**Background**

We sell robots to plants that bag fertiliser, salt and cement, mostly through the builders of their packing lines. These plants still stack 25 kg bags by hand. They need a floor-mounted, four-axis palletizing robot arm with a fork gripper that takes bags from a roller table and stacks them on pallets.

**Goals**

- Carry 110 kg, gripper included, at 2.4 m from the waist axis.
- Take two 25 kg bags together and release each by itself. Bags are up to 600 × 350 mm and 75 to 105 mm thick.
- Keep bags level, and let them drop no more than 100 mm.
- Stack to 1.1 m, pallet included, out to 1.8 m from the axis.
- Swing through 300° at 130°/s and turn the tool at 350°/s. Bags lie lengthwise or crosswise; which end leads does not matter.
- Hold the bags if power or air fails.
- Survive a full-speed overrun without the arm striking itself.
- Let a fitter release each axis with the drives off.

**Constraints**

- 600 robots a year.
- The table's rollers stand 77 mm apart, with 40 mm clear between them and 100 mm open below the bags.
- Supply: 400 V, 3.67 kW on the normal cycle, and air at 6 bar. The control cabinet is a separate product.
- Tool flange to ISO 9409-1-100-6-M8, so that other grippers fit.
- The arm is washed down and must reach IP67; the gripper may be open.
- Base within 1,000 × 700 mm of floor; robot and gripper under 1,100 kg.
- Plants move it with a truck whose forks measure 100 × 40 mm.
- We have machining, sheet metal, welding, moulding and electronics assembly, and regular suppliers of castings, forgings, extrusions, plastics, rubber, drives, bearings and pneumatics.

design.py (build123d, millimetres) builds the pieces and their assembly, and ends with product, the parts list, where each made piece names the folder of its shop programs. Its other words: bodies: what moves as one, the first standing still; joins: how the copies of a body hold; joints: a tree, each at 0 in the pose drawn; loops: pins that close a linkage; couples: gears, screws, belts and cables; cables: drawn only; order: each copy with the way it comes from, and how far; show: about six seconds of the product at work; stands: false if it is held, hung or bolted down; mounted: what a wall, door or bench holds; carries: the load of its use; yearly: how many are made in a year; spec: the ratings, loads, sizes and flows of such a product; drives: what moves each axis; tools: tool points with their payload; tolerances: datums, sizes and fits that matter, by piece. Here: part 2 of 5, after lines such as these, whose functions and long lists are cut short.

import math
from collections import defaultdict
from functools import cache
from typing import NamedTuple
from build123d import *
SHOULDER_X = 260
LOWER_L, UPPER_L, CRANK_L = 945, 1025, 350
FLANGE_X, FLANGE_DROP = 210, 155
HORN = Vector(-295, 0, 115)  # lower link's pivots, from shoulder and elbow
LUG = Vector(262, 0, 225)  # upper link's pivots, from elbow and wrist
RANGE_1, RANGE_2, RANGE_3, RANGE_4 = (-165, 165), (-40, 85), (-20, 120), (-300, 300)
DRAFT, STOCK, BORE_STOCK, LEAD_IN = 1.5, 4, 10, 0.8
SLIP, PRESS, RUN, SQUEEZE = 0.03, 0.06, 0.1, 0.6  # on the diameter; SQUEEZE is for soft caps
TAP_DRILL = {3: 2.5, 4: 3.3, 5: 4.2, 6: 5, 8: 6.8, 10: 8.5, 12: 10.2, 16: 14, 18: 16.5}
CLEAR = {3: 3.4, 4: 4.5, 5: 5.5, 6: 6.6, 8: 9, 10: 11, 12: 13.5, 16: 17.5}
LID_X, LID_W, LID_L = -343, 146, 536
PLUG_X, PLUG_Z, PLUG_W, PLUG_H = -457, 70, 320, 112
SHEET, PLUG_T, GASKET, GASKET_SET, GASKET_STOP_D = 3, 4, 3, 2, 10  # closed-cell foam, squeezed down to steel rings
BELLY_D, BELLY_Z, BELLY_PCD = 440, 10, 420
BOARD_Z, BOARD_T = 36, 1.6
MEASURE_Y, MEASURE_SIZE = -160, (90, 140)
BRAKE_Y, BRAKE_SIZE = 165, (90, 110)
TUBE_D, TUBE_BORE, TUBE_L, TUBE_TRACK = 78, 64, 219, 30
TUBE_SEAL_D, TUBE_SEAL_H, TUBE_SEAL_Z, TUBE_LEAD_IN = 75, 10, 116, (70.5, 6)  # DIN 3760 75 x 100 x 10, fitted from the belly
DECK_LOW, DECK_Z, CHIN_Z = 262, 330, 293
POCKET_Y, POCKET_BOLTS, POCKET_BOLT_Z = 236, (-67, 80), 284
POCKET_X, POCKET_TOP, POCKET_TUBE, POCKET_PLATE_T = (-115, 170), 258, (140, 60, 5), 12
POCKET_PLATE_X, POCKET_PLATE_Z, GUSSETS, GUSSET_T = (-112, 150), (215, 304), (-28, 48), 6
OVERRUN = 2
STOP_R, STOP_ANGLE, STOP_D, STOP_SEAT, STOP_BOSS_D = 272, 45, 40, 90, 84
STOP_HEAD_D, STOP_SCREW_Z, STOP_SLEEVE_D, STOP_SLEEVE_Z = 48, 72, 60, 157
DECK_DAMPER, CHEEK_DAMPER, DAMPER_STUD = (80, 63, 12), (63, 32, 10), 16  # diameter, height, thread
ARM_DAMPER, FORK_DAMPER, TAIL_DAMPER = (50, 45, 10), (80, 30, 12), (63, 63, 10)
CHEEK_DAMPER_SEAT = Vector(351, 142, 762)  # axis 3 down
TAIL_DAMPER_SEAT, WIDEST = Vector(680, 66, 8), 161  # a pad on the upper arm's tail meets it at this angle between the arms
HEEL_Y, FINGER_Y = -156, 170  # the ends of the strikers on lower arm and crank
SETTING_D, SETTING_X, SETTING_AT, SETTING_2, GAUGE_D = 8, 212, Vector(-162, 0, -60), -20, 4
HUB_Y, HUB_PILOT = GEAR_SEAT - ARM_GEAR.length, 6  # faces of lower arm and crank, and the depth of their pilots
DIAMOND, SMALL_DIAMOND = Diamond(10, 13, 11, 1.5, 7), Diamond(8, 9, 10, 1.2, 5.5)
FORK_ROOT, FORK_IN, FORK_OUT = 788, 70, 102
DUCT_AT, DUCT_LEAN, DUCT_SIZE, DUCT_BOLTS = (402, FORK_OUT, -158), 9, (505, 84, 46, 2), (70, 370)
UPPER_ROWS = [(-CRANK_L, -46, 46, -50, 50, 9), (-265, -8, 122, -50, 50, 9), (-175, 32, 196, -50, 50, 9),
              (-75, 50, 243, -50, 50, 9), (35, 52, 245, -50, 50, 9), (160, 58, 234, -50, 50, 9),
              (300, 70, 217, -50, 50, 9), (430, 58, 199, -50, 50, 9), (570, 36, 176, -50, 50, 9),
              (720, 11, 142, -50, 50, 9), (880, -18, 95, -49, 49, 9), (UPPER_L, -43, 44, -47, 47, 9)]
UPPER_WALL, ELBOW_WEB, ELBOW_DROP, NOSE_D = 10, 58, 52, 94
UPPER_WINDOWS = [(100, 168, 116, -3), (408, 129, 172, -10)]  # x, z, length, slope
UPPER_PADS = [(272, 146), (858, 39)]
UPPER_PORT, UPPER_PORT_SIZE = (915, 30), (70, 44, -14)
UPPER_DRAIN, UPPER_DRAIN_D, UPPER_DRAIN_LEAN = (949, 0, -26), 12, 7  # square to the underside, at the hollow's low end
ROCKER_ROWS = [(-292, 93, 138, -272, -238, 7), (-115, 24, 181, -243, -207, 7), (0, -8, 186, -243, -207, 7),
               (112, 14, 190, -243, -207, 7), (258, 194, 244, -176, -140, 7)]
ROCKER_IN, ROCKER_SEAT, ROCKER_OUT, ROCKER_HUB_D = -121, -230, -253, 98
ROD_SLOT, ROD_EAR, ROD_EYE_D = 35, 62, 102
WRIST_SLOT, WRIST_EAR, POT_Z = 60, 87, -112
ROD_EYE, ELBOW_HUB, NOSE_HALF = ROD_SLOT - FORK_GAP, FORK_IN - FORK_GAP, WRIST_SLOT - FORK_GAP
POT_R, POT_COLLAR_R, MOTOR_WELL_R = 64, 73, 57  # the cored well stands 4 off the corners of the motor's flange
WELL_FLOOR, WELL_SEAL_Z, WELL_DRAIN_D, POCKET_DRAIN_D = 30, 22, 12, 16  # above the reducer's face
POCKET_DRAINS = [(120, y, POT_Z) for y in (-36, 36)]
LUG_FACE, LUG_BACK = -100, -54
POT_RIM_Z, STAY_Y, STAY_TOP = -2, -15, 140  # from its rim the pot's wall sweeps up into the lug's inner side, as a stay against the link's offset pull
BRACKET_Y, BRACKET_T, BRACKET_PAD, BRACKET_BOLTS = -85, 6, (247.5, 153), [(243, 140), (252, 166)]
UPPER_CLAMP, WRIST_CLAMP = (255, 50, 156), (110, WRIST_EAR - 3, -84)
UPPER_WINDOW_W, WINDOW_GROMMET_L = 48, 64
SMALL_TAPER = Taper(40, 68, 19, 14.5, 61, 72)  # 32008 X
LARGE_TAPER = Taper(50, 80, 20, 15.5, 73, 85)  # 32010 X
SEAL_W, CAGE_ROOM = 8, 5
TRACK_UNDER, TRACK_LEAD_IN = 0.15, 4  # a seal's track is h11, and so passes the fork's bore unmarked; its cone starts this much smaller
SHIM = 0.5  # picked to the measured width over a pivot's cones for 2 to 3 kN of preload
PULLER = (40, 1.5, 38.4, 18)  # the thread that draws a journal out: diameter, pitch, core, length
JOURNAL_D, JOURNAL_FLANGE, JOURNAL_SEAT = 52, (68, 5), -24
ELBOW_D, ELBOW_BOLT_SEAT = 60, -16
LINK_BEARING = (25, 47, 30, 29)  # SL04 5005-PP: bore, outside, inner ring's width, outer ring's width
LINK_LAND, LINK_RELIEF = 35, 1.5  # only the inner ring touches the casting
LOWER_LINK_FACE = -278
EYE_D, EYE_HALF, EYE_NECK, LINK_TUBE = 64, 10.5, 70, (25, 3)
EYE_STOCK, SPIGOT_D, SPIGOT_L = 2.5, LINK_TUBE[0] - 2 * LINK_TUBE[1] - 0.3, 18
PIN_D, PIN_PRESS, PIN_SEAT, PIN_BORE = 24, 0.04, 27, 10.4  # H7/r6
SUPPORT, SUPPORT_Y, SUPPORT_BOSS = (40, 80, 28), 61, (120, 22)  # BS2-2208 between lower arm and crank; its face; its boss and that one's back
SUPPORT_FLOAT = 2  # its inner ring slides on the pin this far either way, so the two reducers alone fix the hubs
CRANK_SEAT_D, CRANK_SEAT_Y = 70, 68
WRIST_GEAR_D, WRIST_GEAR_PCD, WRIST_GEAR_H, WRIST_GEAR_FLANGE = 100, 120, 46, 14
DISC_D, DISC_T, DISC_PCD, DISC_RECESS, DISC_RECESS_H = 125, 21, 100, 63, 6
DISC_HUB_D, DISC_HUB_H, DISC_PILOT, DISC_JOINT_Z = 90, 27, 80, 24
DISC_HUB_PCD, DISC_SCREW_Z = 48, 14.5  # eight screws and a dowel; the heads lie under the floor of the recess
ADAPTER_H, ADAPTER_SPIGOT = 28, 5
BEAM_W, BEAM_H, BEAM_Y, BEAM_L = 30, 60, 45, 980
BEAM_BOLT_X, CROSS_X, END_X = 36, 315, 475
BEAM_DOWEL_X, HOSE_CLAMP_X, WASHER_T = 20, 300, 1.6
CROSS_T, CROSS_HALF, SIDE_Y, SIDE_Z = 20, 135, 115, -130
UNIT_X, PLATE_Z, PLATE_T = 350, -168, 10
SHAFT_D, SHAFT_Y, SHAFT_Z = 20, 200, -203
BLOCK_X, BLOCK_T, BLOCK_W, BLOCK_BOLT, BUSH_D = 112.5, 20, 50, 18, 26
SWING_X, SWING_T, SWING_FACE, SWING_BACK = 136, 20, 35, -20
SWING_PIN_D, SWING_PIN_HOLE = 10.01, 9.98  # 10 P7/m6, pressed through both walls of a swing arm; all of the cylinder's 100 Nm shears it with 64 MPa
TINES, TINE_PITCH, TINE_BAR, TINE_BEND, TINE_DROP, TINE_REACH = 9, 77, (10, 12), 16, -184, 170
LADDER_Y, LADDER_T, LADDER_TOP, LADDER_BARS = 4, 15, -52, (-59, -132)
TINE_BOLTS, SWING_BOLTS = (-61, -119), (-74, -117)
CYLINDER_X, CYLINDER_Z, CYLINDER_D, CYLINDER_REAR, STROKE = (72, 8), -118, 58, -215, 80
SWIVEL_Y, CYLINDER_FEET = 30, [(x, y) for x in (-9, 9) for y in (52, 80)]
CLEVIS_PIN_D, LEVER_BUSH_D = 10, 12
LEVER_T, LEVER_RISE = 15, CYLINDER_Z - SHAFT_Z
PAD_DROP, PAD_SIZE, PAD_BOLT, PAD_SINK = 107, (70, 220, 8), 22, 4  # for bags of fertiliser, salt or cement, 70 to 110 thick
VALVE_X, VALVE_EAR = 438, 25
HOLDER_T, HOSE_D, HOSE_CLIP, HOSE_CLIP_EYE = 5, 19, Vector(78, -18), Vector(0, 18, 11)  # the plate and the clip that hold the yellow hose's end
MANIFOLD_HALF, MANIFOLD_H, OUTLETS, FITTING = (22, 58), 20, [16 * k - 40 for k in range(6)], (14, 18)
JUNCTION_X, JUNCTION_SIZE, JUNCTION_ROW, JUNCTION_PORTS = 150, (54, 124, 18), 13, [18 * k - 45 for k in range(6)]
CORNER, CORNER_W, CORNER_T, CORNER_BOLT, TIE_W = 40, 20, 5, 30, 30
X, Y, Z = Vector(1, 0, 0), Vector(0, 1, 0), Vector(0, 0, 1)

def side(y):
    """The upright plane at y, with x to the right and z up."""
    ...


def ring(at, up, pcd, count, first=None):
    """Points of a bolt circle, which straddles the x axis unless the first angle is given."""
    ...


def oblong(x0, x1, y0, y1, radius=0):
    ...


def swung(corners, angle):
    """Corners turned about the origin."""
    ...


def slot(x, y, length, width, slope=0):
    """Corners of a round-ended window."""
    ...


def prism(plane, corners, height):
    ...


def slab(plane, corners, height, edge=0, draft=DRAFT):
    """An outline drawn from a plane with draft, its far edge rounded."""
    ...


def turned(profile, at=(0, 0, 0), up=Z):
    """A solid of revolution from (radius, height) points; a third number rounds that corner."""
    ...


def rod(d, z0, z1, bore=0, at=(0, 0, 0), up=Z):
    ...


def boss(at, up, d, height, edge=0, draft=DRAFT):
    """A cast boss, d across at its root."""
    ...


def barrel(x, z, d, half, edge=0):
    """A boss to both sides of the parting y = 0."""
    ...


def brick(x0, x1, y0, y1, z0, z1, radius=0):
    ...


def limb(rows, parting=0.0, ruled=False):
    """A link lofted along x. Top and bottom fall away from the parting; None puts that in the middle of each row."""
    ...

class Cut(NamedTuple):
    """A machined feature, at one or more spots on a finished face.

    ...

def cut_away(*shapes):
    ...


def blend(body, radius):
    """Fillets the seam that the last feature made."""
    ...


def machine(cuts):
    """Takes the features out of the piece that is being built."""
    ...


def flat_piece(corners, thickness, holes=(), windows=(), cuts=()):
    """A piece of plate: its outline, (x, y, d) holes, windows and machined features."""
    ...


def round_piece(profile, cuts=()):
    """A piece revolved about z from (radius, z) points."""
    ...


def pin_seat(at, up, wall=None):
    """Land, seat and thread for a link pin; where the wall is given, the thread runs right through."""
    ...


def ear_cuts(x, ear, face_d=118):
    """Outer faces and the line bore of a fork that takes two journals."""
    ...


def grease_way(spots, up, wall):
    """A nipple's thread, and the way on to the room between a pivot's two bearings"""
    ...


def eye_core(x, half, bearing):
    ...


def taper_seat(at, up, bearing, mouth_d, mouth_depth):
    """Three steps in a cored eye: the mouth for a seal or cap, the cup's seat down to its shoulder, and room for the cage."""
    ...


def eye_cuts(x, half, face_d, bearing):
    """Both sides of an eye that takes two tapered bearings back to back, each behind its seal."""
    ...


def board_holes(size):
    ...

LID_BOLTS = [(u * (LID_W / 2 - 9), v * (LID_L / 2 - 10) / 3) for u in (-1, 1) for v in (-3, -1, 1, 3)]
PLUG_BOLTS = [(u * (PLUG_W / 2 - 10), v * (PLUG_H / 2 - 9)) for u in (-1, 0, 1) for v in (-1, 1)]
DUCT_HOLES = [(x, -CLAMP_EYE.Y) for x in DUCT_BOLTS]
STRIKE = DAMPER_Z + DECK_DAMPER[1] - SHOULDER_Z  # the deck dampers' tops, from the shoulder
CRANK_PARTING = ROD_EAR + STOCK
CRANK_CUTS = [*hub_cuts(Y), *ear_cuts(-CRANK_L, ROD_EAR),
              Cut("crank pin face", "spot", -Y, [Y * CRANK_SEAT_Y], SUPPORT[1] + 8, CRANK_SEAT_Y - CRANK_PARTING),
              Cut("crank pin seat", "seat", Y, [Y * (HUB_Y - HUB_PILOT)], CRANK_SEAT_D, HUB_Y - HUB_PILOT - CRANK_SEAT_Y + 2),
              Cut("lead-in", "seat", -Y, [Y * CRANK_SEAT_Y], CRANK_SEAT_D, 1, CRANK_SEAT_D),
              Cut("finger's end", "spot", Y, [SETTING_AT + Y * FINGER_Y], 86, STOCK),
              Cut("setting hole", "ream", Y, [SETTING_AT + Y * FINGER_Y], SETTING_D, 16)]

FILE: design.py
@cache
def crank_body():
    with BuildPart() as body:
        add(slab(side(CRANK_PARTING), [(122, -122, 118), (122, 122, 118), (-70, 122, 110), (-188, 36, 20), (-188, -72, 20), (-50, -122, 110)], -36, 8))
        add(boss((0, 100, 0), Y, 222, HUB_Y + STOCK - 100))
        add(slab(side(CRANK_PARTING), [(-134, -78, 16), (-134, 33, 16), (-404, 56, 48), (-404, -50, 48)], CRANK_PARTING + ROD_EAR - 3, 8))
        add(boss((-CRANK_L, -40, 0), -Y, 84, ROD_EAR + STOCK - 40))
        # The sole that meets the deck's damper, and the finger that meets the cheek's
        sole = [(-102, STRIKE - 1, 12), (-102, STRIKE + 50, 12), (-225, STRIKE + 40, 12), (-225, STRIKE - 1, 12)]
        add(slab(side(CRANK_PARTING), swung(sole, RANGE_3[0] - OVERRUN), 96, 6))
        face = CHEEK_DAMPER_SEAT.X - CHEEK_DAMPER[1] - SHOULDER_X + 5
        add(slab(side(CRANK_PARTING), swung(oblong(face - 52, face, 138, 198, 10), RANGE_3[1] + OVERRUN), CRANK_PARTING - FINGER_Y - STOCK))
    return body.part


def crank_room():
    return prism(side(ROD_SLOT), [(-430, -90, 0), (-298, -90, 0), (-286, -30, 20), (-120, -66, 0), (-120, 80, 0), (-430, 80, 0)], 2 * ROD_SLOT)


def make_crank():
    with BuildPart() as crank:
        add(crank_body())
        cut_away(crank_room())
        machine(CRANK_CUTS)
    return crank.part


ROD_GREASE = grease_way([(x, 0, ROD_EYE_D / 2) for x in (0, LOWER_L)], Z, (ROD_EYE_D - SMALL_TAPER.outside) / 2)
PUSH_ROD_CUTS = [*(cut for x in (0, LOWER_L) for cut in eye_cuts(x, ROD_EYE, 108, SMALL_TAPER)), *ROD_GREASE]


@cache
def push_rod_body():
    edge = [(10, 47, 16), (85, 30, 200), (LOWER_L - 85, 30, 200), (LOWER_L - 10, 47, 16)]
    shank = [*edge, *((x, -z, r) for x, z, r in reversed(edge))]
    with BuildPart() as body:
        for height in (-21, 21):
            add(slab(side(0), shank, height, 13, draft=3))
        for x in (0, LOWER_L):
            add(barrel(x, 0, ROD_EYE_D, ROD_EYE + STOCK))
    return body.part


def push_rod_rooms():
    return [eye_core(x, ROD_EYE, SMALL_TAPER) for x in (0, LOWER_L)]


def make_push_rod():
    with BuildPart() as push_rod:
        add(push_rod_body())
        cut_away(push_rod_rooms())
        machine(PUSH_ROD_CUTS)
    return push_rod.part


WEB_FLANK, NOSE_FLANK = X.rotate(Axis.Y, 34), X.rotate(Axis.Y, 55)
UPPER_GREASE = [*grease_way([WEB_FLANK * ELBOW_DROP], WEB_FLANK, ELBOW_DROP - LARGE_TAPER.outside / 2),
                *grease_way([X * UPPER_L + NOSE_FLANK * (NOSE_D / 2)], NOSE_FLANK, (NOSE_D - SMALL_TAPER.outside) / 2)]
UPPER_DRAIN_CUT = Cut("drain", "drill", -Z.rotate(Axis.Y, UPPER_DRAIN_LEAN), [UPPER_DRAIN], UPPER_DRAIN_D, -UPPER_WALL - 4)
TAIL_STRIKE = TAIL_DAMPER_SEAT + (-LOWER_L, 0, TAIL_DAMPER[1])
TAIL_PAD_END = (TAIL_STRIKE + (14, TAIL_DAMPER[0] / 2, 21)).rotate(Axis.Y, WIDEST - 180)
UPPER_ARM_CUTS = [
    *eye_cuts(0, ELBOW_HUB, 112, LARGE_TAPER),
    *eye_cuts(UPPER_L, NOSE_HALF, 98, SMALL_TAPER),
    Cut("tail pad's end", "spot", Y, [TAIL_PAD_END], 190, STOCK),
    *ear_cuts(-CRANK_L, ROD_EAR, 104),
    Cut("equipment threads", "tap", -Y, [(x + u * 2, -53, z + u * 15) for x, z in UPPER_PADS for u in (-1, 1)], 10, -15),
    Cut("cable clamp thread", "tap", Y, [Vector(UPPER_CLAMP) + Y], 6, -UPPER_WALL - 2),
    *UPPER_GREASE,
    UPPER_DRAIN_CUT,
]


@cache
def upper_arm_body():
    web = [(-165, 56, 12), (-70, 22, 50), (-31, -ELBOW_DROP, 50), (28, -ELBOW_DROP, 50), (88, 36, 70), (230, 60, 12), (226, 108, 22), (-150, 120, 22)]
    with BuildPart() as body:
        add(limb(UPPER_ROWS))
        add(slab(side(0), web, ELBOW_WEB, 7).fuse(slab(side(0), web, -ELBOW_WEB, 7)))
        blend(body, 8)
        add(barrel(0, 0, 102, ELBOW_HUB + STOCK))
        add(barrel(-CRANK_L, 0, 102, ROD_EAR + STOCK))
        blend(body, 6)
        add(barrel(UPPER_L, 0, NOSE_D, NOSE_HALF + STOCK))
        for x, z in UPPER_PADS:
            add(slab(side(-45), slot(x, z, 60, 28, 82), 8, 2, draft=10))
        # The pad that meets the tail damper with its whole face; it runs on past the slot into the closed box
        (x, _, z), half = TAIL_STRIKE, TAIL_DAMPER[0] / 2
        pad = [(x - half - 1, z, 3), (x + half, z, 10), (x + 100, z + 42, 10), (x + 90, z + 66, 10), (x - 6, z + 36, 10)]
        add(slab(side(ROD_SLOT), swung(pad, 180 - WIDEST), ROD_SLOT - TAIL_PAD_END.Y - STOCK))
    return body.part


@cache
def upper_arm_rooms():
    wall = UPPER_WALL
    rows = [(x, z0 + wall + 1, z1 - wall - 1, y0 + wall, y1 - wall, 6) for x, z0, z1, y0, y1, _ in UPPER_ROWS[3:-1]]
    with BuildPart() as room:
        add(limb([(-245, 36, 104, -22, 22, 6), (-165, 50, 184, -37, 37, 6), *rows, (958, -15, 58, -39, 39, 6)]))
        add(prism(side(ROD_SLOT), [(-425, -75, 0), (-235, -75, 0), (-215, 40, 30), (-255, 170, 0), (-425, 170, 0)], 2 * ROD_SLOT))
        for x, z, length, slope in UPPER_WINDOWS:
            for way in (-1, 1):
                add(slab(side(-30 * way), slot(x, z, length, UPPER_WINDOW_W, slope), 50 * way))
        add(slab(side(30), slot(*UPPER_PORT, *UPPER_PORT_SIZE), -50))
    return room.part, eye_core(0, ELBOW_HUB, LARGE_TAPER), eye_core(UPPER_L, NOSE_HALF, SMALL_TAPER)


def make_upper_arm():
    with BuildPart() as arm:
        add(upper_arm_body())
        cut_away(*upper_arm_rooms())
        machine(UPPER_ARM_CUTS)
    return arm.part


UPPER_LINK_FACE = LUG_FACE - LINK_BEARING[2]
REAR_BOSS_Y, FRONT_BOSS_Y, FRONT_RECESS = -226, -190, 14  # where the link pins' bosses end
ROCKER_GREASE = grease_way([(0, (ROCKER_IN + ROCKER_SEAT) / 2, 1 - ROCKER_HUB_D / 2)], -Z, (ROCKER_HUB_D - SMALL_TAPER.outside) / 2)
ROCKER_CUTS = [
    Cut("hub face", "spot", -Y, [Y * ROCKER_OUT], 96, STOCK, 58),
    *taper_seat(Y * ROCKER_OUT, -Y, SMALL_TAPER, 80, ROCKER_SEAT - ROCKER_OUT),
    Cut("rear boss", "spot", -Y, [HORN + Y * LOWER_LINK_FACE], 64, STOCK),
    *pin_seat(HORN + Y * LOWER_LINK_FACE, -Y, REAR_BOSS_Y - LOWER_LINK_FACE),
    Cut("equipment thread", "tap", -Y, [(56, -249, 12)], 6, 12),
    Cut("hub back", "spot", Y, [Y * ROCKER_IN], 104, STOCK, 58),
    *taper_seat(Y * ROCKER_IN, Y, SMALL_TAPER, SMALL_TAPER.seal, SEAL_W),
    Cut("front boss", "spot", Y, [LUG + Y * UPPER_LINK_FACE], 74, STOCK),
    *pin_seat(LUG + Y * UPPER_LINK_FACE, Y, UPPER_LINK_FACE - FRONT_BOSS_Y - FRONT_RECESS),
    *ROCKER_GREASE,
]


@cache
def rocker_body():
    panels = [(0, [(-262, 116, 7), (-132, 52, 10), (-132, 160, 10)]), (3, [(128, 60, 8), (228, 208, 7), (128, 178, 10)])]
    with BuildPart() as body:
        add(limb(ROCKER_ROWS, None, ruled=True))
        for k, corners in panels:  # a sunk panel in each leg
            (x0, _, _, y0, *_), (x1, _, _, y1, *_) = ROCKER_ROWS[k:k + 2]
            along = Vector(x1 - x0, y1 - y0).normalized()
            face = Plane((x0, y0, 0), along, along.cross(Z)).offset(1)
            cut_away(slab(face, [((x - x0) / along.X, z, r + 3) for x, z, r in corners], -6, draft=45))
        add(boss(Y * (ROCKER_IN + STOCK), -Y, ROCKER_HUB_D, ROCKER_IN - ROCKER_OUT + 2 * STOCK, draft=1.2))
        blend(body, 6)
        add(boss(HORN + Y * REAR_BOSS_Y, -Y, 60, REAR_BOSS_Y - LOWER_LINK_FACE + STOCK))
        blend(body, 5)
        add(boss(LUG + Y * (UPPER_LINK_FACE + STOCK), -Y, 68, UPPER_LINK_FACE + STOCK - FRONT_BOSS_Y, 4))
        blend(body, 6)
        for x, z in ((56, 12), (-40, 38)):
            add(boss((x, -222, z), -Y, 26, 27, 3))
        cut_away(boss(LUG + Y * (FRONT_BOSS_Y - 1), Y, 40, FRONT_RECESS + 1, 5, draft=8))
    return body.part


def rocker_rooms():
    return rod(58, -ROCKER_IN - STOCK - 1, -ROCKER_OUT + STOCK, 0, up=-Y), slab(side(-250), slot(2, 131, 82, 36), -50, draft=2)


def make_rocker():
    with BuildPart() as rocker:
        add(rocker_body())
        cut_away(*rocker_rooms())
        machine(ROCKER_CUTS)
    return rocker.part


POT = Vector(FLANGE_X, 0, POT_Z)
WELL_DRAIN = POT + (POT_COLLAR_R, 0, WELL_FLOOR + WELL_DRAIN_D / 2 - 1)
TILT_HOUSING_CUTS = [
    *ear_cuts(0, WRIST_EAR),
    Cut("lug face", "spot", -Y, [LUG + Y * LUG_FACE], 62, STOCK),
    Cut("bracket pad", "spot", -Y, [(BRACKET_PAD[0], BRACKET_Y, BRACKET_PAD[1])], 62, STOCK),
    *pin_seat(LUG + Y * LUG_FACE, -Y, LUG_BACK - LUG_FACE),
    Cut("cable clamp thread", "tap", Y, [WRIST_CLAMP], 6, 14),
    Cut("bracket threads", "tap", -Y, [(x, BRACKET_Y, z) for x, z in BRACKET_BOLTS], 6, 16),
    Cut("reducer face", "spot", -Z, [POT], 164, STOCK + 1, 90),
    Cut("reducer bore", "seat", -Z, [POT], WRIST_GEAR_D, WELL_FLOOR, 90),
    Cut("reducer threads", "tap", -Z, ring(POT, -Z, WRIST_GEAR_PCD, 8), 6, 14),
    Cut("setting hole", "drill", X, [POT + (POT_COLLAR_R + 1, 0, 10)], GAUGE_D, 9),
    # The wrist always stands upright, so wash water leaves at the floors of the motor's well and of the pocket behind it
    Cut("well drain's spot face", "sink", X, [WELL_DRAIN], WELL_DRAIN_D + 4, POT_COLLAR_R - POT_R + 1),
    Cut("well drain", "drill", X, [WELL_DRAIN], WELL_DRAIN_D, WRIST_GEAR_D / 2 - POT_COLLAR_R - 1),
    Cut("pocket drains", "drill", -Z, POCKET_DRAINS, POCKET_DRAIN_D, -WELL_FLOOR - 3),
]


@cache
def tilt_housing_body():
    fork = [(72, -2, 34), (-22, 62, 40), (-62, -14, 40), (116, POT_Z + 2, 30), (226, POT_Z + 2, 14)]
    near = [*fork, (236, 40, 200), (312, 236, 34), (246, 278, 34), (122, 56, 200)]
    far = [*fork, (232, 24, 14), (150, 24, 14), (122, 56, 10)]
    panel = [(120, -84, 14), (206, -84, 20), (214, 84, 16), (166, 84, 16), (120, 12, 30)]
    pot = turned([(0, -STOCK - 2), (POT_COLLAR_R, 1 - STOCK), (POT_COLLAR_R, 24, 4), (POT_R, 40, 20), (POT_R, STAY_TOP - POT_Z), (0, STAY_TOP - POT_Z)], POT)
    with BuildPart() as body:
        add(slab(side(0), near, WRIST_EAR - 3, 6))
        add(slab(side(0), far, 3 - WRIST_EAR, 6))
        add(pot - brick(0, FLANGE_X + POT_COLLAR_R, 0, WRIST_EAR, POT_RIM_Z, STAY_TOP))
        blend(body, 4)
        add(barrel(0, 0, 76, WRIST_EAR + STOCK))
        add(boss(LUG - Y * 70, -Y, 54, STOCK - LUG_FACE - 70))
        add(slab(side(-70), slot(*BRACKET_PAD, 52, 24, 71), STOCK - BRACKET_Y - 70))
        cut_away(slab(side(2 - WRIST_EAR), panel, -10, draft=35))
    return body.part


@cache
def tilt_housing_room():
    """The fork, cut back for the upper arm's swing, the pocket behind it, and the motor's well."""
    swing = [(-90, -90, 0), (24, -90, 0), (58, -22, 20), (140, 42, 8), (146, POT_RIM_Z, 5), (340, POT_RIM_Z, 0), (340, 300, 0), (-90, 300, 0)]
    stay = [(-WRIST_EAR, POT_Z, 0), (WRIST_SLOT, POT_Z, 0), (WRIST_SLOT, POT_RIM_Z, 0), (STAY_Y, POT_RIM_Z, 16), (-WRIST_SLOT, STAY_TOP, 150),
            (-WRIST_SLOT, LUG.Z, 0), (-WRIST_EAR, LUG.Z, 0)]
    with BuildPart() as room:
        add(prism(side(WRIST_SLOT), swing, 2 * WRIST_SLOT))
        cut_away(prism(Plane.YZ.offset(FLANGE_X), stay, 2 * POT_R))
        add(prism(side(62), [(54, -58, 6), (98, -81, 12), (190, -81, 6), (190, -15, 6), (88, -15, 10), (68, -33, 10)], 124))
        add(turned([(0, -2 * STOCK), (45, -2 * STOCK), (45, WELL_FLOOR), (MOTOR_WELL_R, WELL_FLOOR), (MOTOR_WELL_R, LUG.Z - POT_Z), (0, LUG.Z - POT_Z)], POT))
        cut_away(boss(LUG - Y * (WRIST_SLOT + 1), Y, 38, LUG_BACK + WRIST_SLOT + 1, draft=20))  # leaves a boss for the link pin's thread
    return room.part


def make_tilt_housing():
    with BuildPart() as housing:
        add(tilt_housing_body())
        cut_away(tilt_housing_room())
        machine(TILT_HOUSING_CUTS)
    return housing.part


SPIGOT_END = X * (EYE_NECK + SPIGOT_L)
LINK_EYE_CUTS = [*(Cut("eye face", "spot", up, [up * EYE_HALF], EYE_D + 2, EYE_STOCK, 40) for up in (Z, -Z)),
                 Cut("bearing seat", "seat", Z, [Z * EYE_HALF], LINK_BEARING[1] - 0.02, 2 * EYE_HALF + EYE_STOCK, 40),  # N7
                 Cut("spigot's end", "spot", X, [SPIGOT_END], 30, EYE_STOCK),
                 Cut("spigot and weld shoulder", "spigot", X, [SPIGOT_END], SPIGOT_D, SPIGOT_L, 30)]


@cache
def link_eye_body():
    r, high, end = EYE_D / 2, EYE_HALF + EYE_STOCK, SPIGOT_END.X + EYE_STOCK
    with BuildPart() as body:
        add(turned([(21, -high), (r - 0.5, -high, 4), (r, 0), (r - 0.5, high, 4), (21, high), (20.5, 0)]))
        add(turned([(0, 27), (8.5, 27), (12.8, 52), (13, EYE_NECK + EYE_STOCK), (SPIGOT_D / 2 + EYE_STOCK, end - 0.5, 2), (0, end)], up=X))
        for height in (-9, 9):
            add(slab(Plane.XY, [(22, -24, 5), (62, -10, 5), (62, 10, 5), (22, 24, 5)], height, 4, draft=3))
    return body.part


def make_link_eye():
    with BuildPart() as eye:
        add(link_eye_body())
        machine(LINK_EYE_CUTS)
    return eye.part


def link_tube(centres):
    with BuildPart() as tube:
        with BuildSketch():
            Circle(LINK_TUBE[0] / 2)
            Circle(LINK_TUBE[0] / 2 - LINK_TUBE[1], mode=Mode.SUBTRACT)
        extrude(amount=centres - 2 * EYE_NECK)
    return tube.part


def make_lower_link_tube():
    return link_tube(LOWER_L)


def make_upper_link_tube():
    return link_tube(UPPER_L)


# ---------------------------------------------------------------- turned pieces

class Turning(NamedTuple):
    """Outside and bore as (diameter, z) points with z rising; outside threads as (d, pitch, from, to); one in the bore's upper end."""
    outside: list
    bore: list = []
    thread: tuple = ()
    puller: tuple = ()


def lathe_piece(shape, cuts=()):
    bore = shape.bore or [(0, shape.outside[0][1]), (0, shape.outside[-1][1])]
    return round_piece([(d / 2, z) for d, z in shape.outside + bore[::-1]], cuts)


def seal_track(d, z, way):
    """From a journal's shoulder at z: the cone that leads the seal's lip on, and its track."""
    return [(d - TRACK_LEAD_IN, z), (d - TRACK_UNDER, z + way * 3.5), (d - TRACK_UNDER, z + way * (SEAL_W + 1))][::way]


def journal_end(bearing, d, length, ear):
    """A journal from the pivot's middle: the nose that butts on its fellow, the cone's seat, the shim's shoulder, the seal's track, and the press seat's lead-in."""
    seat, front = bearing.bore, -length - SHIM - bearing.width
    return [(seat - 5, -ear), (seat - 3, 1 - ear), (seat - 3, front - 2), (seat - SLIP, front), (seat - SLIP, -length),
            *seal_track(d, -length, 1), (d + PRESS, SEAL_W + 2 - length)]


def journal(ear):
    (flange, top), (thread_d, _, core, length) = JOURNAL_FLANGE, PULLER
    return Turning([*journal_end(SMALL_TAPER, JOURNAL_D, JOURNAL_L, ear), (JOURNAL_D + PRESS, 0), (flange - 2, 0),
                    (flange - 2, top - CAP_RIM), (flange, top - CAP_RIM), (flange, top - 0.5), (flange - 1, top)],
                   [(CLEAR[16], -ear), (CLEAR[16], JOURNAL_SEAT), (core, JOURNAL_SEAT), (core, top - length), (thread_d, top - length), (thread_d, top)],
                   puller=PULLER)


JOURNAL_L = ROD_EAR - ROD_EYE + SEAL_W - SHIM
CAP_RIM, CAP_BEAD = 3, 0.6  # a pivot cap snaps behind the rim of the journal's flange
ELBOW_JOURNAL_L = FORK_OUT - ELBOW_HUB + SEAL_W - SHIM
RING_NUT_END = 14  # the elbow's journals are drawn out by the ring nuts' threads
ROCKER_SHOULDER, ROCKER_NUT_AT = SEAL_W - ROCKER_IN - FORK_OUT, -ROCKER_SEAT - FORK_OUT
ELBOW_SHANK = [*journal_end(LARGE_TAPER, ELBOW_D, ELBOW_JOURNAL_L, FORK_OUT), (ELBOW_D + PRESS, -3), (57, -3), (57, 2),
               (ELBOW_D, 2), (ELBOW_D, RING_NUT_END - 1.5), (57, RING_NUT_END)]
JOURNAL, WRIST_JOURNAL = journal(ROD_EAR), journal(WRIST_EAR)
ELBOW_JOURNAL = Turning(ELBOW_SHANK, [(CLEAR[16], -FORK_OUT), (CLEAR[16], ELBOW_BOLT_SEAT), (34, ELBOW_BOLT_SEAT), (34, RING_NUT_END)],
                        ((ELBOW_D, 2, RING_NUT_END, 2),))

ROCKER_JOURNAL = Turning([*ELBOW_SHANK, (JOURNAL_D - TRACK_UNDER, RING_NUT_END), *seal_track(JOURNAL_D, ROCKER_SHOULDER, -1),
                          (40 - SLIP, ROCKER_SHOULDER), (40 - SLIP, ROCKER_NUT_AT - 4), (37.5, ROCKER_NUT_AT - 4),
                          (37.5, ROCKER_NUT_AT), (40, ROCKER_NUT_AT), (40, ROCKER_NUT_AT + 11), (38, ROCKER_NUT_AT + 12)], [],
                         ((40, 1.5, ROCKER_NUT_AT + 12, ROCKER_NUT_AT), (ELBOW_D, 2, RING_NUT_END, 2)))
ROCKER_JOURNAL_CUTS = [Cut("tie bolt thread", "tap", -Z, [Z * -FORK_OUT], 16, 32)]
PIN_L, PIN_HEAD = LINK_BEARING[2] + PIN_SEAT, 5
LINK_PIN = Turning([(PIN_D - 1, -PIN_L), (PIN_D + PIN_PRESS, 2 - PIN_L), (PIN_D + PIN_PRESS, 0.5 - LINK_BEARING[2]), (LINK_BEARING[0] - SLIP, 2 - LINK_BEARING[2]),
                    (LINK_BEARING[0] - SLIP, 0), (LINK_LAND, 0), (LINK_LAND, PIN_HEAD - 1), (LINK_LAND - 2, PIN_HEAD)], [(PIN_BORE, -PIN_L), (PIN_BORE, PIN_HEAD)])
LINK_PIN_CUTS = [Cut("puller thread", "tap", Z, [Z * PIN_HEAD], 12, 16, PIN_BORE)]
PIN_DROP = DECK_LOW - STOP_SLEEVE_Z
STOP_PIN = Turning([(STOP_HEAD_D - 2, -PIN_DROP - 5), (STOP_HEAD_D, -PIN_DROP - 4), (STOP_HEAD_D, -PIN_DROP), (STOP_D - SLIP, -PIN_DROP),
                    (STOP_D - SLIP, STOP_SEAT - 1), (STOP_D - 2, STOP_SEAT)])
STOP_PIN_CUTS = [Cut("set screw's dimple", "drill", Y, [(0, STOP_D / 2, STOP_SCREW_Z)], CLEAR[10], 2.4)]
CRANK_COLLAR_Y = SUPPORT_Y + SUPPORT_FLOAT
CRANK_PIN = Turning([(SUPPORT[0] - 2, SUPPORT_Y - SUPPORT[2]), (SUPPORT[0] - SLIP, SUPPORT_Y - SUPPORT[2] + 1), (SUPPORT[0] - SLIP, CRANK_COLLAR_Y),
                     (SUPPORT[1] - 2, CRANK_COLLAR_Y), (SUPPORT[1], CRANK_COLLAR_Y + 1), (SUPPORT[1], CRANK_SEAT_Y),
                     (CRANK_SEAT_D + PRESS, CRANK_SEAT_Y), (CRANK_SEAT_D + PRESS, HUB_Y - 8), (CRANK_SEAT_D - 1, HUB_Y - 7)])
CABLE_TUBE = Turning([(TUBE_LEAD_IN[0], -TUBE_L), (TUBE_SEAL_D, TUBE_LEAD_IN[1] - TUBE_L), (TUBE_SEAL_D, TUBE_TRACK - TUBE_L),
                      (TUBE_D - 1.5, TUBE_TRACK + 2 - TUBE_L), (TUBE_D - 1.5, -28), (TUBE_D + 0.09, -25), (TUBE_D + 0.09, 0), (84, 0), (84, 5), (82, 6)],
                     [(TUBE_BORE + 3, -TUBE_L), (TUBE_BORE, 4 - TUBE_L), (TUBE_BORE, 2), (TUBE_BORE + 8, 6)])
SPACER_L = -PLATE_Z - ADAPTER_H - 2 * BEAM_H
SPACER = Turning([(23, 0), (24, 0.5), (24, SPACER_L - 0.5), (23, SPACER_L)], [(CLEAR[8], 0), (CLEAR[8], SPACER_L)])
COLLAR_T = 8
COLLAR = Turning([(24, 0), (24, COLLAR_T - 2), (20, COLLAR_T)], [(CLEAR[6], 0), (CLEAR[6], COLLAR_T)])
TURNING_DISC = Turning([(DISC_D - 2, 0), (DISC_D, 1), (DISC_D, DISC_T - 1), (DISC_D - 2, DISC_T), (DISC_HUB_D, DISC_T),
                        (DISC_HUB_D, DISC_HUB_H - 1), (DISC_HUB_D - 2, DISC_HUB_H)],
                       [(DISC_RECESS + 1, 0), (DISC_RECESS, 0.5), (DISC_RECESS, DISC_RECESS_H), (22, DISC_RECESS_H), (22, DISC_JOINT_Z),
                        (DISC_PILOT, DISC_JOINT_Z), (DISC_PILOT, DISC_HUB_H - 0.5), (DISC_PILOT + 1, DISC_HUB_H)])
DISC_DOWEL, *DISC_BOLTS = ring((0, 0, 0), Z, DISC_HUB_PCD, 9, 0)
TURNING_DISC_CUTS = [Cut("carrier bolt holes", "drill", -Z, [p + Z * DISC_RECESS_H for p in DISC_BOLTS], CLEAR[8], DISC_RECESS_H - DISC_JOINT_Z),
                     Cut("counterbores", "sink", -Z, [p + Z * DISC_RECESS_H for p in DISC_BOLTS], 14, DISC_SCREW_Z - DISC_RECESS_H),
                     Cut("carrier dowel hole", "ream", -Z, [DISC_DOWEL + Z * DISC_RECESS_H], SMALL_DIAMOND.d, DISC_RECESS_H - DISC_JOINT_Z),
                     Cut("setting hole", "drill", X, [(DISC_D / 2 + 1, 0, DISC_T - 5)], GAUGE_D, 6),
                     Cut("tool threads", "tap", -Z, ring((0, 0, 0), Z, DISC_PCD, 6), 8, -DISC_T),
                     Cut("dowel hole", "ream", -Z, [X * (DISC_PCD / 2)], SMALL_DIAMOND.d, SMALL_DIAMOND.shank)]
ADAPTER = Turning([(158, -ADAPTER_H), (160, 1 - ADAPTER_H), (160, -17.5), (159, -17), (136, -17), (136, -1), (134, 0), (DISC_RECESS - SLIP, 0),
                   (DISC_RECESS - SLIP, ADAPTER_SPIGOT - 0.5), (DISC_RECESS - 1, ADAPTER_SPIGOT)], [(44, -ADAPTER_H), (44, ADAPTER_SPIGOT)])
BEAM_BOLTS = [(u * BEAM_BOLT_X, v * BEAM_Y) for u in (-1, 1) for v in (-1, 1)]
BEAM_DOWELS = [(u * BEAM_DOWEL_X, -u * BEAM_Y, -ADAPTER_H) for u in (-1, 1)]
ADAPTER_SINK = 10
ADAPTER_CUTS = [Cut("flange bolt holes", "drill", -Z, ring(Z * -ADAPTER_H, Z, DISC_PCD, 6), CLEAR[8], -ADAPTER_H),
                Cut("counterbores", "sink", -Z, ring(Z * -ADAPTER_H, Z, DISC_PCD, 6), 15, ADAPTER_SINK),
                Cut("beam threads", "tap", -Z, [(x, y, -ADAPTER_H) for x, y in BEAM_BOLTS], 8, 18),
                Cut("beam dowel holes", "ream", -Z, BEAM_DOWELS, 8, 13),
                Cut("dowel hole", "ream", -Z, [(DISC_PCD / 2, 0, -ADAPTER_H)], SMALL_DIAMOND.d, -ADAPTER_H)]
SHAFT_END = SWING_X + SWING_T / 2
FORK_SHAFT = Turning([(SHAFT_D - 2, -SHAFT_END), (SHAFT_D - 0.05, 1 - SHAFT_END), (SHAFT_D - 0.05, SHAFT_END - 1), (SHAFT_D - 2, SHAFT_END)])
FORK_SHAFT_CUTS = [Cut("swing arm pin holes", "ream", Y, [(0, SHAFT_D / 2, z) for z in (-SWING_X, SWING_X)], SWING_PIN_HOLE, -SHAFT_D),
                   Cut("lever pin holes", "ream", Y, [(0, SHAFT_D / 2, z) for z in (CYLINDER_X[0], -CYLINDER_X[1])], 8, -SHAFT_D)]


def make_journal():
    return lathe_piece(JOURNAL)


def make_wrist_journal():
    return lathe_piece(WRIST_JOURNAL)


def make_elbow_journal():
    return lathe_piece(ELBOW_JOURNAL)


def make_rocker_journal():
    return lathe_piece(ROCKER_JOURNAL, ROCKER_JOURNAL_CUTS)


def make_link_pin():
    return lathe_piece(LINK_PIN, LINK_PIN_CUTS)


def make_stop_pin():
    return lathe_piece(STOP_PIN, STOP_PIN_CUTS)


def make_crank_pin():
    return lathe_piece(CRANK_PIN)


def make_cable_tube():
    return lathe_piece(CABLE_TUBE)


def make_spacer():
    return lathe_piece(SPACER)


def make_collar():
    return lathe_piece(COLLAR)


def make_turning_disc():
    return lathe_piece(TURNING_DISC, TURNING_DISC_CUTS)


def make_adapter():
    return lathe_piece(ADAPTER, ADAPTER_CUTS)


def make_fork_shaft():
    return lathe_piece(FORK_SHAFT, FORK_SHAFT_CUTS)


# ---------------------------------------------------------------- caps, sheet metal, boards

# z = 0 is the inside of a cap's top.
CAP_WALL, SKIRT_R, PLUG_R = 2, JOURNAL_FLANGE[0] / 2, ELBOW_JOURNAL.bore[-1][0] / 2
PIVOT_CAP = [(0, 0), (SKIRT_R, 0), (SKIRT_R, -CAP_RIM), (SKIRT_R - CAP_BEAD, -CAP_RIM - 0.4), (SKIRT_R, -4.6), (SKIRT_R + CAP_WALL, -4.6),
             (SKIRT_R + CAP_WALL - 0.2, CAP_WALL, 1.5), (0, CAP_WALL)]
ELBOW_CAP = [(0, 0), (PLUG_R - 1.1, 0), (PLUG_R - 1, -7), (PLUG_R - 0.1, -7), (PLUG_R + SQUEEZE, -4),  # a barbed plug
             (PLUG_R + SQUEEZE / 2, -3), (PLUG_R + SQUEEZE / 2, 0), (43, 0, 1), (43.5, -13), (45.5, -13), (45, CAP_WALL, 3), (0, CAP_WALL)]


def make_pivot_cap():
    return round_piece(PIVOT_CAP)


def make_elbow_cap():
    return round_piece(ELBOW_CAP)


class Blank(NamedTuple):
    corners: list
    thickness: float
    holes: list = []
    windows: list = []
    cuts: list = []


def centred(width, height, radius):
    return oblong(-width / 2, width / 2, -height / 2, height / 2, radius)


def gasket(cover, window):
    return Blank(cover.corners, GASKET, [(x, y, GASKET_STOP_D + 0.5) for x, y, d in cover.holes if d == CLEAR[6]], [window])


POWER_X, POWER_BOLTS = -22, [(u * 51.5, v * 16) for u in (-1, 1) for v in (-1, 1)]  # size 16 B bulkhead housing
AIR_X, TOOL_X, RESOLVER_X = 54, 87, 120
BUTTONS = [(x, y) for x in (-93, -122) for y in (-17, 17)]
BASE_LID = Blank(centred(LID_W, LID_L, 8), SHEET, [(x, y, CLEAR[6]) for x, y in LID_BOLTS])
PLUG_PLATE = Blank(centred(PLUG_W, PLUG_H, 8), PLUG_T,
                   [(x, y, CLEAR[6]) for x, y in PLUG_BOLTS] + [(x, y, 16.3) for x, y in [*BUTTONS, (AIR_X, 0), (TOOL_X, 0), (RESOLVER_X, 0)]],
                   [oblong(POWER_X - 43, POWER_X + 43, -17.5, 17.5, 3)],
                   [Cut("socket threads", "tap", Z, [(POWER_X + x, y, PLUG_T) for x, y in POWER_BOLTS], 4, -PLUG_T)])
BELLY_BOLTS = [(p.X, p.Y) for p in ring((0, 0, 0), Z, BELLY_PCD, 6)]
BELLY_COVER = Blank(centred(BELLY_D, BELLY_D, BELLY_D / 2 - 1), SHEET, [(x, y, CLEAR[6]) for x, y in BELLY_BOLTS])
LID_GASKET = gasket(BASE_LID, centred(108, 492, 12))
PLUG_GASKET = gasket(PLUG_PLATE, centred(276, 72, 10))
BELLY_GASKET = gasket(BELLY_COVER, centred(398, 398, 198))
POCKET_PLATE = Blank(oblong(*POCKET_PLATE_X, *POCKET_PLATE_Z, 5), POCKET_PLATE_T, [(x, POCKET_BOLT_Z, CLEAR[16]) for x in POCKET_BOLTS])
GUSSET = Blank([(10, 0, 0), (120, 0, 0), (120, 4, 0), (5, 44, 0), (0, 44, 0), (0, 10, 0)], GUSSET_T)


def make_base_lid():
    return flat_piece(*BASE_LID)


def make_lid_gasket():
    return flat_piece(*LID_GASKET)


def make_plug_plate():
    return flat_piece(*PLUG_PLATE)


def make_plug_gasket():
    return flat_piece(*PLUG_GASKET)


def make_belly_cover():
    return flat_piece(*BELLY_COVER)


def make_belly_gasket():
    return flat_piece(*BELLY_GASKET)


def make_pocket_plate():
    return flat_piece(*POCKET_PLATE)


def make_gusset():
    return flat_piece(*GUSSET)


def make_pocket_tube():
    width, height, wall = POCKET_TUBE
    with BuildPart() as tube:
        with BuildSketch(Plane.YZ.offset(POCKET_X[0])):
            RectangleRounded(width, height, wall + 3)
            RectangleRounded(width - 2 * wall, height - 2 * wall, 3, mode=Mode.SUBTRACT)
        extrude(amount=POCKET_X[1] - POCKET_X[0])
    return tube.part


def make_cable_duct():
    length, width, height, wall = DUCT_SIZE
    with BuildPart() as duct:
        with BuildSketch(Plane.YZ):
            with Locations((0, height)):
                RectangleRounded(width, 2 * height, 2 * wall)
                RectangleRounded(width - 2 * wall, 2 * (height - wall), wall, mode=Mode.SUBTRACT)
                Rectangle(2 * width, 2 * height, align=(Align.CENTER, Align.MIN), mode=Mode.SUBTRACT)
        extrude(amount=length)
        with Locations(*DUCT_HOLES):
            Hole(CLEAR[6] / 2)
    return duct.part


# The hose bracket and its welded tabs lie between the planes in which the upper arm and the upper link swing.
CONDUIT, CONDUIT_NECK = Vector(296, -69.5, 280), 25  # on top of the tab
TAB_W, TAB_DEPTH, REGULATOR, REGULATOR_BOLT = 40, 35, Vector(352, BRACKET_Y, 238), 8
SOCKET_TAB_W, WRIST_SOCKET_H, TOOL_PLUG_D = 32, 14, 16
WRIST_SOCKET = Vector(304, BRACKET_Y + SOCKET_TAB_W / 2, 96)  # where the gripper's cable plugs in
BRACKET_EDGE = [(CONDUIT.X - TAB_W / 2, 262, 5), (300, 248, 8), (300, 207, 10), (240, 175, 5), (226, 131, 5),
                *((WRIST_SOCKET.X + u * SOCKET_TAB_W / 2, WRIST_SOCKET.Z + z, 2) for u, z in ((-1, -12), (1, -12), (1, 6))), (266, 152, 10),
                (330, 192, 10), (330, 229, 3), (370, 229, 4), (370, 247, 4), (334, 247, 5), (CONDUIT.X + TAB_W / 2, 263, 5),
                *((CONDUIT.X + u * TAB_W / 2, CONDUIT.Z - BRACKET_T, 1) for u in (1, -1))]
HOSE_BRACKET = Blank(BRACKET_EDGE, BRACKET_T,
                     [*((x, z, CLEAR[6]) for x, z in BRACKET_BOLTS), *((REGULATOR.X + u * REGULATOR_BOLT, REGULATOR.Z, CLEAR[4]) for u in (-1, 1))])
GLAND_TAB = Blank(centred(TAB_W, TAB_DEPTH, 3), BRACKET_T, [(0, 0, CONDUIT_NECK + 0.5)])
SOCKET_TAB = Blank(centred(SOCKET_TAB_W, SOCKET_TAB_W, 3), BRACKET_T, [(0, 0, 16.3)])


def make_hose_bracket():
    return flat_piece(*HOSE_BRACKET)


def make_gland_tab():
    return flat_piece(*GLAND_TAB)


def make_socket_tab():
    return flat_piece(*SOCKET_TAB)


def make_measuring_board():
    return flat_piece(centred(*MEASURE_SIZE, 0), BOARD_T, [(x, y, 4.3) for x, y in board_holes(MEASURE_SIZE)])


def make_brake_board():
    return flat_piece(centred(*BRAKE_SIZE, 0), BOARD_T, [(x, y, 4.3) for x, y in board_holes(BRAKE_SIZE)])


# ---------------------------------------------------------------- gripper

BEAM_CORES = (-BEAM_H / 4, BEAM_H / 4)
T_SLOT = [(0, -4), (2.5, -4), (2.5, -8), (5, -8), (8.5, -4), (8.5, 4), (5, 8), (2.5, 8), (2.5, 4), (0, 4)]  # depth and offset of a size 8 slot
BEAM_SIDE = [(BEAM_W / 2 - 1, -BEAM_H / 2), (BEAM_W / 2, 1 - BEAM_H / 2), *((BEAM_W / 2 - u, core + v) for core in BEAM_CORES for u, v in T_SLOT),
             (BEAM_W / 2, BEAM_H / 2 - 1), (BEAM_W / 2 - 1, BEAM_H / 2)]
BEAM_OUTLINE = BEAM_SIDE + [(-u, -v) for u, v in BEAM_SIDE]
BEAM_VOID = [(-7, -6), (7, -6), (7, 6), (-7, 6)]
SIDE_BEAM_L, END_BEAM_L = 2 * CROSS_X - CROSS_T, 2 * CROSS_HALF
PAD_VALVE_X = 240
CORNER_X, CORNER_Y = (-CROSS_X, 0, CROSS_X), BEAM_Y + BEAM_W / 2 + CORNER_BOLT
TIE_L, TIE_T = 2 * SIDE_Y + BEAM_W, -SIDE_Z - ADAPTER_H - 1.5 * BEAM_H
LONG_BEAM_CUTS = [Cut("bolt holes", "drill", Z, [(u * x, 0, BEAM_H / 2) for u in (-1, 1) for x in (BEAM_BOLT_X, CROSS_X, END_X)], CLEAR[8], -BEAM_H),
                  Cut("dowel hole", "ream", Z, [(BEAM_DOWEL_X, 0, BEAM_H / 2)], 8, -BEAM_H),
                  Cut("hose clamp threads", "tap", Y, [(u * HOSE_CLAMP_X, BEAM_W / 2, 0) for u in (-1, 1)], 6, -8),
                  Cut("junction box threads", "tap", -Z, [(u * JUNCTION_X, 0, -BEAM_H / 2) for u in (-1, 1)], 5, -13),
                  Cut("corner bracket threads", "tap", -Y, [(x, -BEAM_W / 2, CORNER_BOLT - BEAM_H / 2) for x in CORNER_X], 6, -8),
                  Cut("valve threads", "tap", -Y, [(u * x + v * VALVE_EAR, -BEAM_W / 2, 0) for u in (-1, 1) for x in (PAD_VALVE_X, VALVE_X) for v in (-1, 1)], 5, -8)]
SIDE_BEAM_CUTS = [*(Cut("end threads", "tap", up, [up * (SIDE_BEAM_L / 2) + Z * z for z in BEAM_CORES], 8, 22, TAP_DRILL[8]) for up in (-X, X)),
                  Cut("tie bar thread", "tap", Z, [Z * (BEAM_H / 2)], 6, -24)]
END_BEAM_CUTS = [Cut("bolt holes", "drill", Z, [(x, 0, BEAM_H / 2) for x in (-BEAM_Y, BEAM_Y)], CLEAR[8], -BEAM_H)]


def beam(length, cuts):
    with BuildPart() as profile:
        with BuildSketch(Plane.YZ):
            Polygon(*BEAM_OUTLINE, align=None)
            Polygon(*BEAM_VOID, align=None, mode=Mode.SUBTRACT)
            with Locations(*((0, z) for z in BEAM_CORES)):
                Circle(TAP_DRILL[8] / 2, mode=Mode.SUBTRACT)
        extrude(amount=length / 2, both=True)
        machine(cuts)
    return profile.part


def make_long_beam():
    return beam(BEAM_L, LONG_BEAM_CUTS)


def make_side_beam():
    return beam(SIDE_BEAM_L, SIDE_BEAM_CUTS)


def make_end_beam():
    return beam(END_BEAM_L, END_BEAM_CUTS)


CROSS_H = -PLATE_Z - ADAPTER_H - BEAM_H
SIDE_BOLTS = [(u * SIDE_Y, SIDE_Z - PLATE_Z + z, CROSS_T) for u in (-1, 1) for z in BEAM_CORES]
CROSS_SINK, CROSS_FOOT = 9, 88
CROSS_PLATE = Blank(oblong(-CROSS_HALF, CROSS_HALF, 0, CROSS_H), CROSS_T, cuts=[
    Cut("hose passage", "pocket", Z, [(0, CROSS_H / 2, CROSS_T)], 52, CROSS_T),
    Cut("side beam holes", "drill", Z, SIDE_BOLTS, CLEAR[8], -CROSS_T),
    Cut("counterbores", "sink", Z, SIDE_BOLTS, 15, CROSS_SINK),
    Cut("top threads", "tap", Y, [(x, CROSS_H, CROSS_T / 2) for x in (-BEAM_Y, BEAM_Y)], 8, 23),
    Cut("corner bracket threads", "tap", Y, [(x, CROSS_H, CROSS_T / 2) for x in (-CORNER_Y, CORNER_Y)], 6, 13),
    Cut("foot threads", "tap", -Y, [(x, 0, CROSS_T / 2) for x in (-CROSS_FOOT, CROSS_FOOT)], 8, 23)])
PAD_CYLINDER_BOLTS = [(u * 14, v * 27) for u in (-1, 1) for v in (-1, 1)]
UNIT_HALF = BLOCK_X + BLOCK_T / 2
UNIT_EDGE = [(144, 72, 8), (UNIT_HALF, 92, 10), (UNIT_HALF, 228, 4), (88, 228, 4), (88, 152, 8), (-8, 152, 8), (-8, 228, 4), (-UNIT_HALF, 228, 4)]
UNIT_PLATE = Blank([*UNIT_EDGE, *((x, -y, r) for x, y, r in reversed(UNIT_EDGE))], PLATE_T, [], [oblong(-104, -60, y, y + 140, 12) for y in (-155, 15)], [
    Cut("frame bolt holes", "drill", Z, [(x - UNIT_X, v * y, PLATE_T) for x, y in ((CROSS_X, CROSS_FOOT), (END_X, BEAM_Y)) for v in (-1, 1)], CLEAR[8], -PLATE_T),
    Cut("block and cylinder holes", "drill", Z, [(x, y, PLATE_T) for x, y in [
        *((u * BLOCK_X, v * SHAFT_Y + w * BLOCK_BOLT) for u in (-1, 1) for v in (-1, 1) for w in (-1, 1)),
        *((at + x, v * y) for at, v in zip(CYLINDER_X, (1, -1)) for x, y in CYLINDER_FEET), *PAD_CYLINDER_BOLTS]], CLEAR[6], -PLATE_T)])
BLOCK_RISE = PLATE_Z - PLATE_T - SHAFT_Z
BEARING_BLOCK = Blank(oblong(-BLOCK_W / 2, BLOCK_W / 2, -20, BLOCK_RISE), BLOCK_T, cuts=[
    Cut("bush seat", "seat", Z, [Z * BLOCK_T], BUSH_D, BLOCK_T),
    Cut("threads", "tap", Y, [(x, BLOCK_RISE, BLOCK_T / 2) for x in (-BLOCK_BOLT, BLOCK_BOLT)], 6, 17)])
SWING_ARM = Blank([(SWING_BACK, 19, 13), (SWING_FACE, 19, 4), (SWING_FACE, -142, 4), (LADDER_Y + LADDER_T, -142, 2), (LADDER_Y + LADDER_T, -44, 12), (SWING_BACK, -13, 14)],
                  SWING_T, cuts=[Cut("shaft seat", "seat", Z, [Z * SWING_T], SHAFT_D, SWING_T),
                                 Cut("pin hole", "ream", X, [(SWING_FACE, 0, SWING_T / 2)], SWING_PIN_HOLE, SWING_BACK - SWING_FACE),
                                 Cut("ladder bolt holes", "drill", X, [(SWING_FACE, z, SWING_T / 2) for z in SWING_BOLTS], CLEAR[6], LADDER_Y + LADDER_T - SWING_FACE)])
LEVER_LEAN = math.degrees(math.atan(STROKE / 2 / LEVER_RISE))
LEVER_HUB, LEVER_TOP = 21, 110
LEVER = Blank(swung([(-LEVER_HUB - 1.5, -LEVER_HUB, 20), (LEVER_HUB + 1.5, -LEVER_HUB, 20), (17, LEVER_TOP, 16), (-17, LEVER_TOP, 16)], -LEVER_LEAN),
              LEVER_T, cuts=[Cut("shaft seat", "seat", Z, [Z * LEVER_T], SHAFT_D, LEVER_T),
                             Cut("bush seat", "ream", Z, [(STROKE / 2, LEVER_RISE, LEVER_T)], LEVER_BUSH_D, -LEVER_T),
                             Cut("pin hole", "ream", X, [(LEVER_HUB + 6, 0, LEVER_T / 2)], 8, -2 * LEVER_HUB - 12)])
TINE_X = [(k - (TINES - 1) / 2) * TINE_PITCH for k in range(TINES)]
RUNG, RAIL, RUNG_END = 9, 7, -156  # half widths of uprights and bars
LADDER_FRINGE = [corner for a, b in zip(TINE_X, TINE_X[1:]) for corner in (
    (a + RUNG, RUNG_END, 2), (a + RUNG, LADDER_BARS[1] - RAIL, 3), (b - RUNG, LADDER_BARS[1] - RAIL, 3), (b - RUNG, RUNG_END, 2))]
SWING_IN = SWING_X - SWING_T / 2  # the uprights beside the swing arms are widened to take their screws, so the bars stay whole
LADDER_BAYS = [(-SWING_IN if a < -SWING_X < b else a + RUNG, SWING_IN if a < SWING_X < b else b - RUNG) for a, b in zip(TINE_X, TINE_X[1:])]
LADDER = Blank([(TINE_X[-1] + RUNG, LADDER_TOP, 2), (TINE_X[0] - RUNG, LADDER_TOP, 2), (TINE_X[0] - RUNG, RUNG_END, 2), *LADDER_FRINGE, (TINE_X[-1] + RUNG, RUNG_END, 2)],
               LADDER_T, [], [oblong(*bay, LADDER_BARS[1] + RAIL, LADDER_BARS[0] - RAIL, 5) for bay in LADDER_BAYS],
               [Cut("tine bolt holes", "drill", Z, [(x, z, LADDER_T) for x in TINE_X for z in TINE_BOLTS], CLEAR[5], -LADDER_T),
                Cut("swing arm threads", "tap", Z, [(x, z, LADDER_T) for x in (-SWING_X, SWING_X) for z in SWING_BOLTS], 6, -LADDER_T)])
PAD_BOLTS = [(0, y, PAD_SIZE[2]) for y in (-PAD_BOLT, PAD_BOLT)]
PRESS_PAD = Blank(centred(*PAD_SIZE[:2], 14), PAD_SIZE[2], cuts=[Cut("bolt holes", "drill", Z, PAD_BOLTS, CLEAR[6], -PAD_SIZE[2]),
                                                                Cut("counterbores", "sink", Z, PAD_BOLTS, 12, PAD_SINK)])
TIE_BAR = Blank(centred(TIE_W, TIE_L, 0), TIE_T, cuts=[
    Cut("bolt holes", "drill", Z, [(0, y, TIE_T) for y in (-SIDE_Y, SIDE_Y)], CLEAR[6], -TIE_T),
    Cut("corner bracket threads", "tap", Z, [(0, y, TIE_T) for y in (-CORNER_Y, CORNER_Y)], 6, -TIE_T)])
HOLDER_EDGE = [(-MANIFOLD_HALF[0], -MANIFOLD_HALF[1], 4), (MANIFOLD_HALF[0], -MANIFOLD_HALF[1], 4), (MANIFOLD_HALF[0] + 10, -28, 10), (HOSE_CLIP.X + 10, -28, 6)]
HOSE_HOLDER = Blank([*HOLDER_EDGE, *((x, -y, r) for x, y, r in reversed(HOLDER_EDGE))], HOLDER_T, [(0, y, CLEAR[8]) for y in (-BEAM_Y, BEAM_Y)],
                    cuts=[Cut("clip thread", "tap", Z, [HOSE_CLIP + Z * HOLDER_T], 5, -HOLDER_T)])
TINE_Y = LADDER_Y - TINE_BAR[0] / 2
TINE_CUTS = [Cut("threads", "tap", Y, [(0, LADDER_Y, z) for z in TINE_BOLTS], 5, -TINE_BAR[0])]


def make_cross_plate():
    return flat_piece(*CROSS_PLATE)


def make_unit_plate():
    return flat_piece(*UNIT_PLATE)


def make_bearing_block():
    return flat_piece(*BEARING_BLOCK)


def make_swing_arm():
    return flat_piece(*SWING_ARM)


def make_lever():
    return flat_piece(*LEVER)


def make_tine_carrier():
    return flat_piece(*LADDER)


def make_press_pad():
    return flat_piece(*PRESS_PAD)


def make_tie_bar():
    return flat_piece(*TIE_BAR)


def make_hose_holder():
    return flat_piece(*HOSE_HOLDER)


def make_tine():
    with BuildPart() as tine:
        with BuildLine(Plane.YZ):
            FilletPolyline((TINE_Y, LADDER_TOP), (TINE_Y, TINE_DROP), (TINE_Y - TINE_REACH, TINE_DROP), radius=TINE_BEND)
        with BuildSketch(Plane.XY.offset(LADDER_TOP)):
            with Locations((0, TINE_Y)):
                Rectangle(*reversed(TINE_BAR))
        sweep()
        machine(TINE_CUTS)
    return tine.part


# ---------------------------------------------------------------- bought parts

def hexagon(flats, z0, z1):
    corners = [((p := X.rotate(Axis.Z, 60 * k) * (flats / math.sqrt(3))).X, p.Y, 0) for k in range(6)]
    return prism(Plane.XY.offset(z0), corners, z1 - z0)


def bought(solids, less=()):
    with BuildPart() as part:
        for solid in solids:
            add(solid)
        cut_away(*less)
    return part.part


def shank(d, length):
    return [(0, -length), (d / 2 - 0.5, -length), (d / 2, 0.5 - length), (d / 2, 0)]


def make_cap_screw(d, length):
    head, key = {4: (7, 3), 5: (8.5, 4), 6: (10, 5), 8: (13, 6), 10: (16, 8), 12: (18, 10), 16: (24, 14)}[d]
    return bought([turned([*shank(d, length), (head / 2, 0), (head / 2, 0.9 * d), (head / 2 - 0.1 * d, d), (0, d)])], [hexagon(key, 0.45 * d, d)])


def make_button_screw(d, length):
    head, key = {4: (7.6, 2.5), 5: (9.5, 3), 6: (10.5, 4), 8: (14, 5), 10: (17.5, 6)}[d]
    dome = [(head / 2, 0), (head / 2, 0.1 * d), (head * 0.42, 0.35 * d), (head * 0.24, 0.55 * d), (0, 0.55 * d)]
    return bought([turned(shank(d, length) + dome)], [hexagon(key, 0.2 * d, d)])


def make_nut(d, flats, height, collar=0):
    return bought([hexagon(flats, 0, height), *([rod(0.9 * flats, height, height + collar)] if collar else [])], [rod(d, 0, height + collar)])


def make_ring_nut(d, outside, height):
    notch = brick(outside / 2 - 3, outside, -3.5, 3.5, 0, height)
    return bought([rod(outside, 0, height, d)], [[Rot(0, 0, a) * notch for a in (0, 90, 180, 270)]])


def make_dowel(d, length):
    return round_piece([(0, 0), (d / 2 - 1, 0), (d / 2, 1), (d / 2, length - 1), (d / 2 - 1, length), (0, length)])
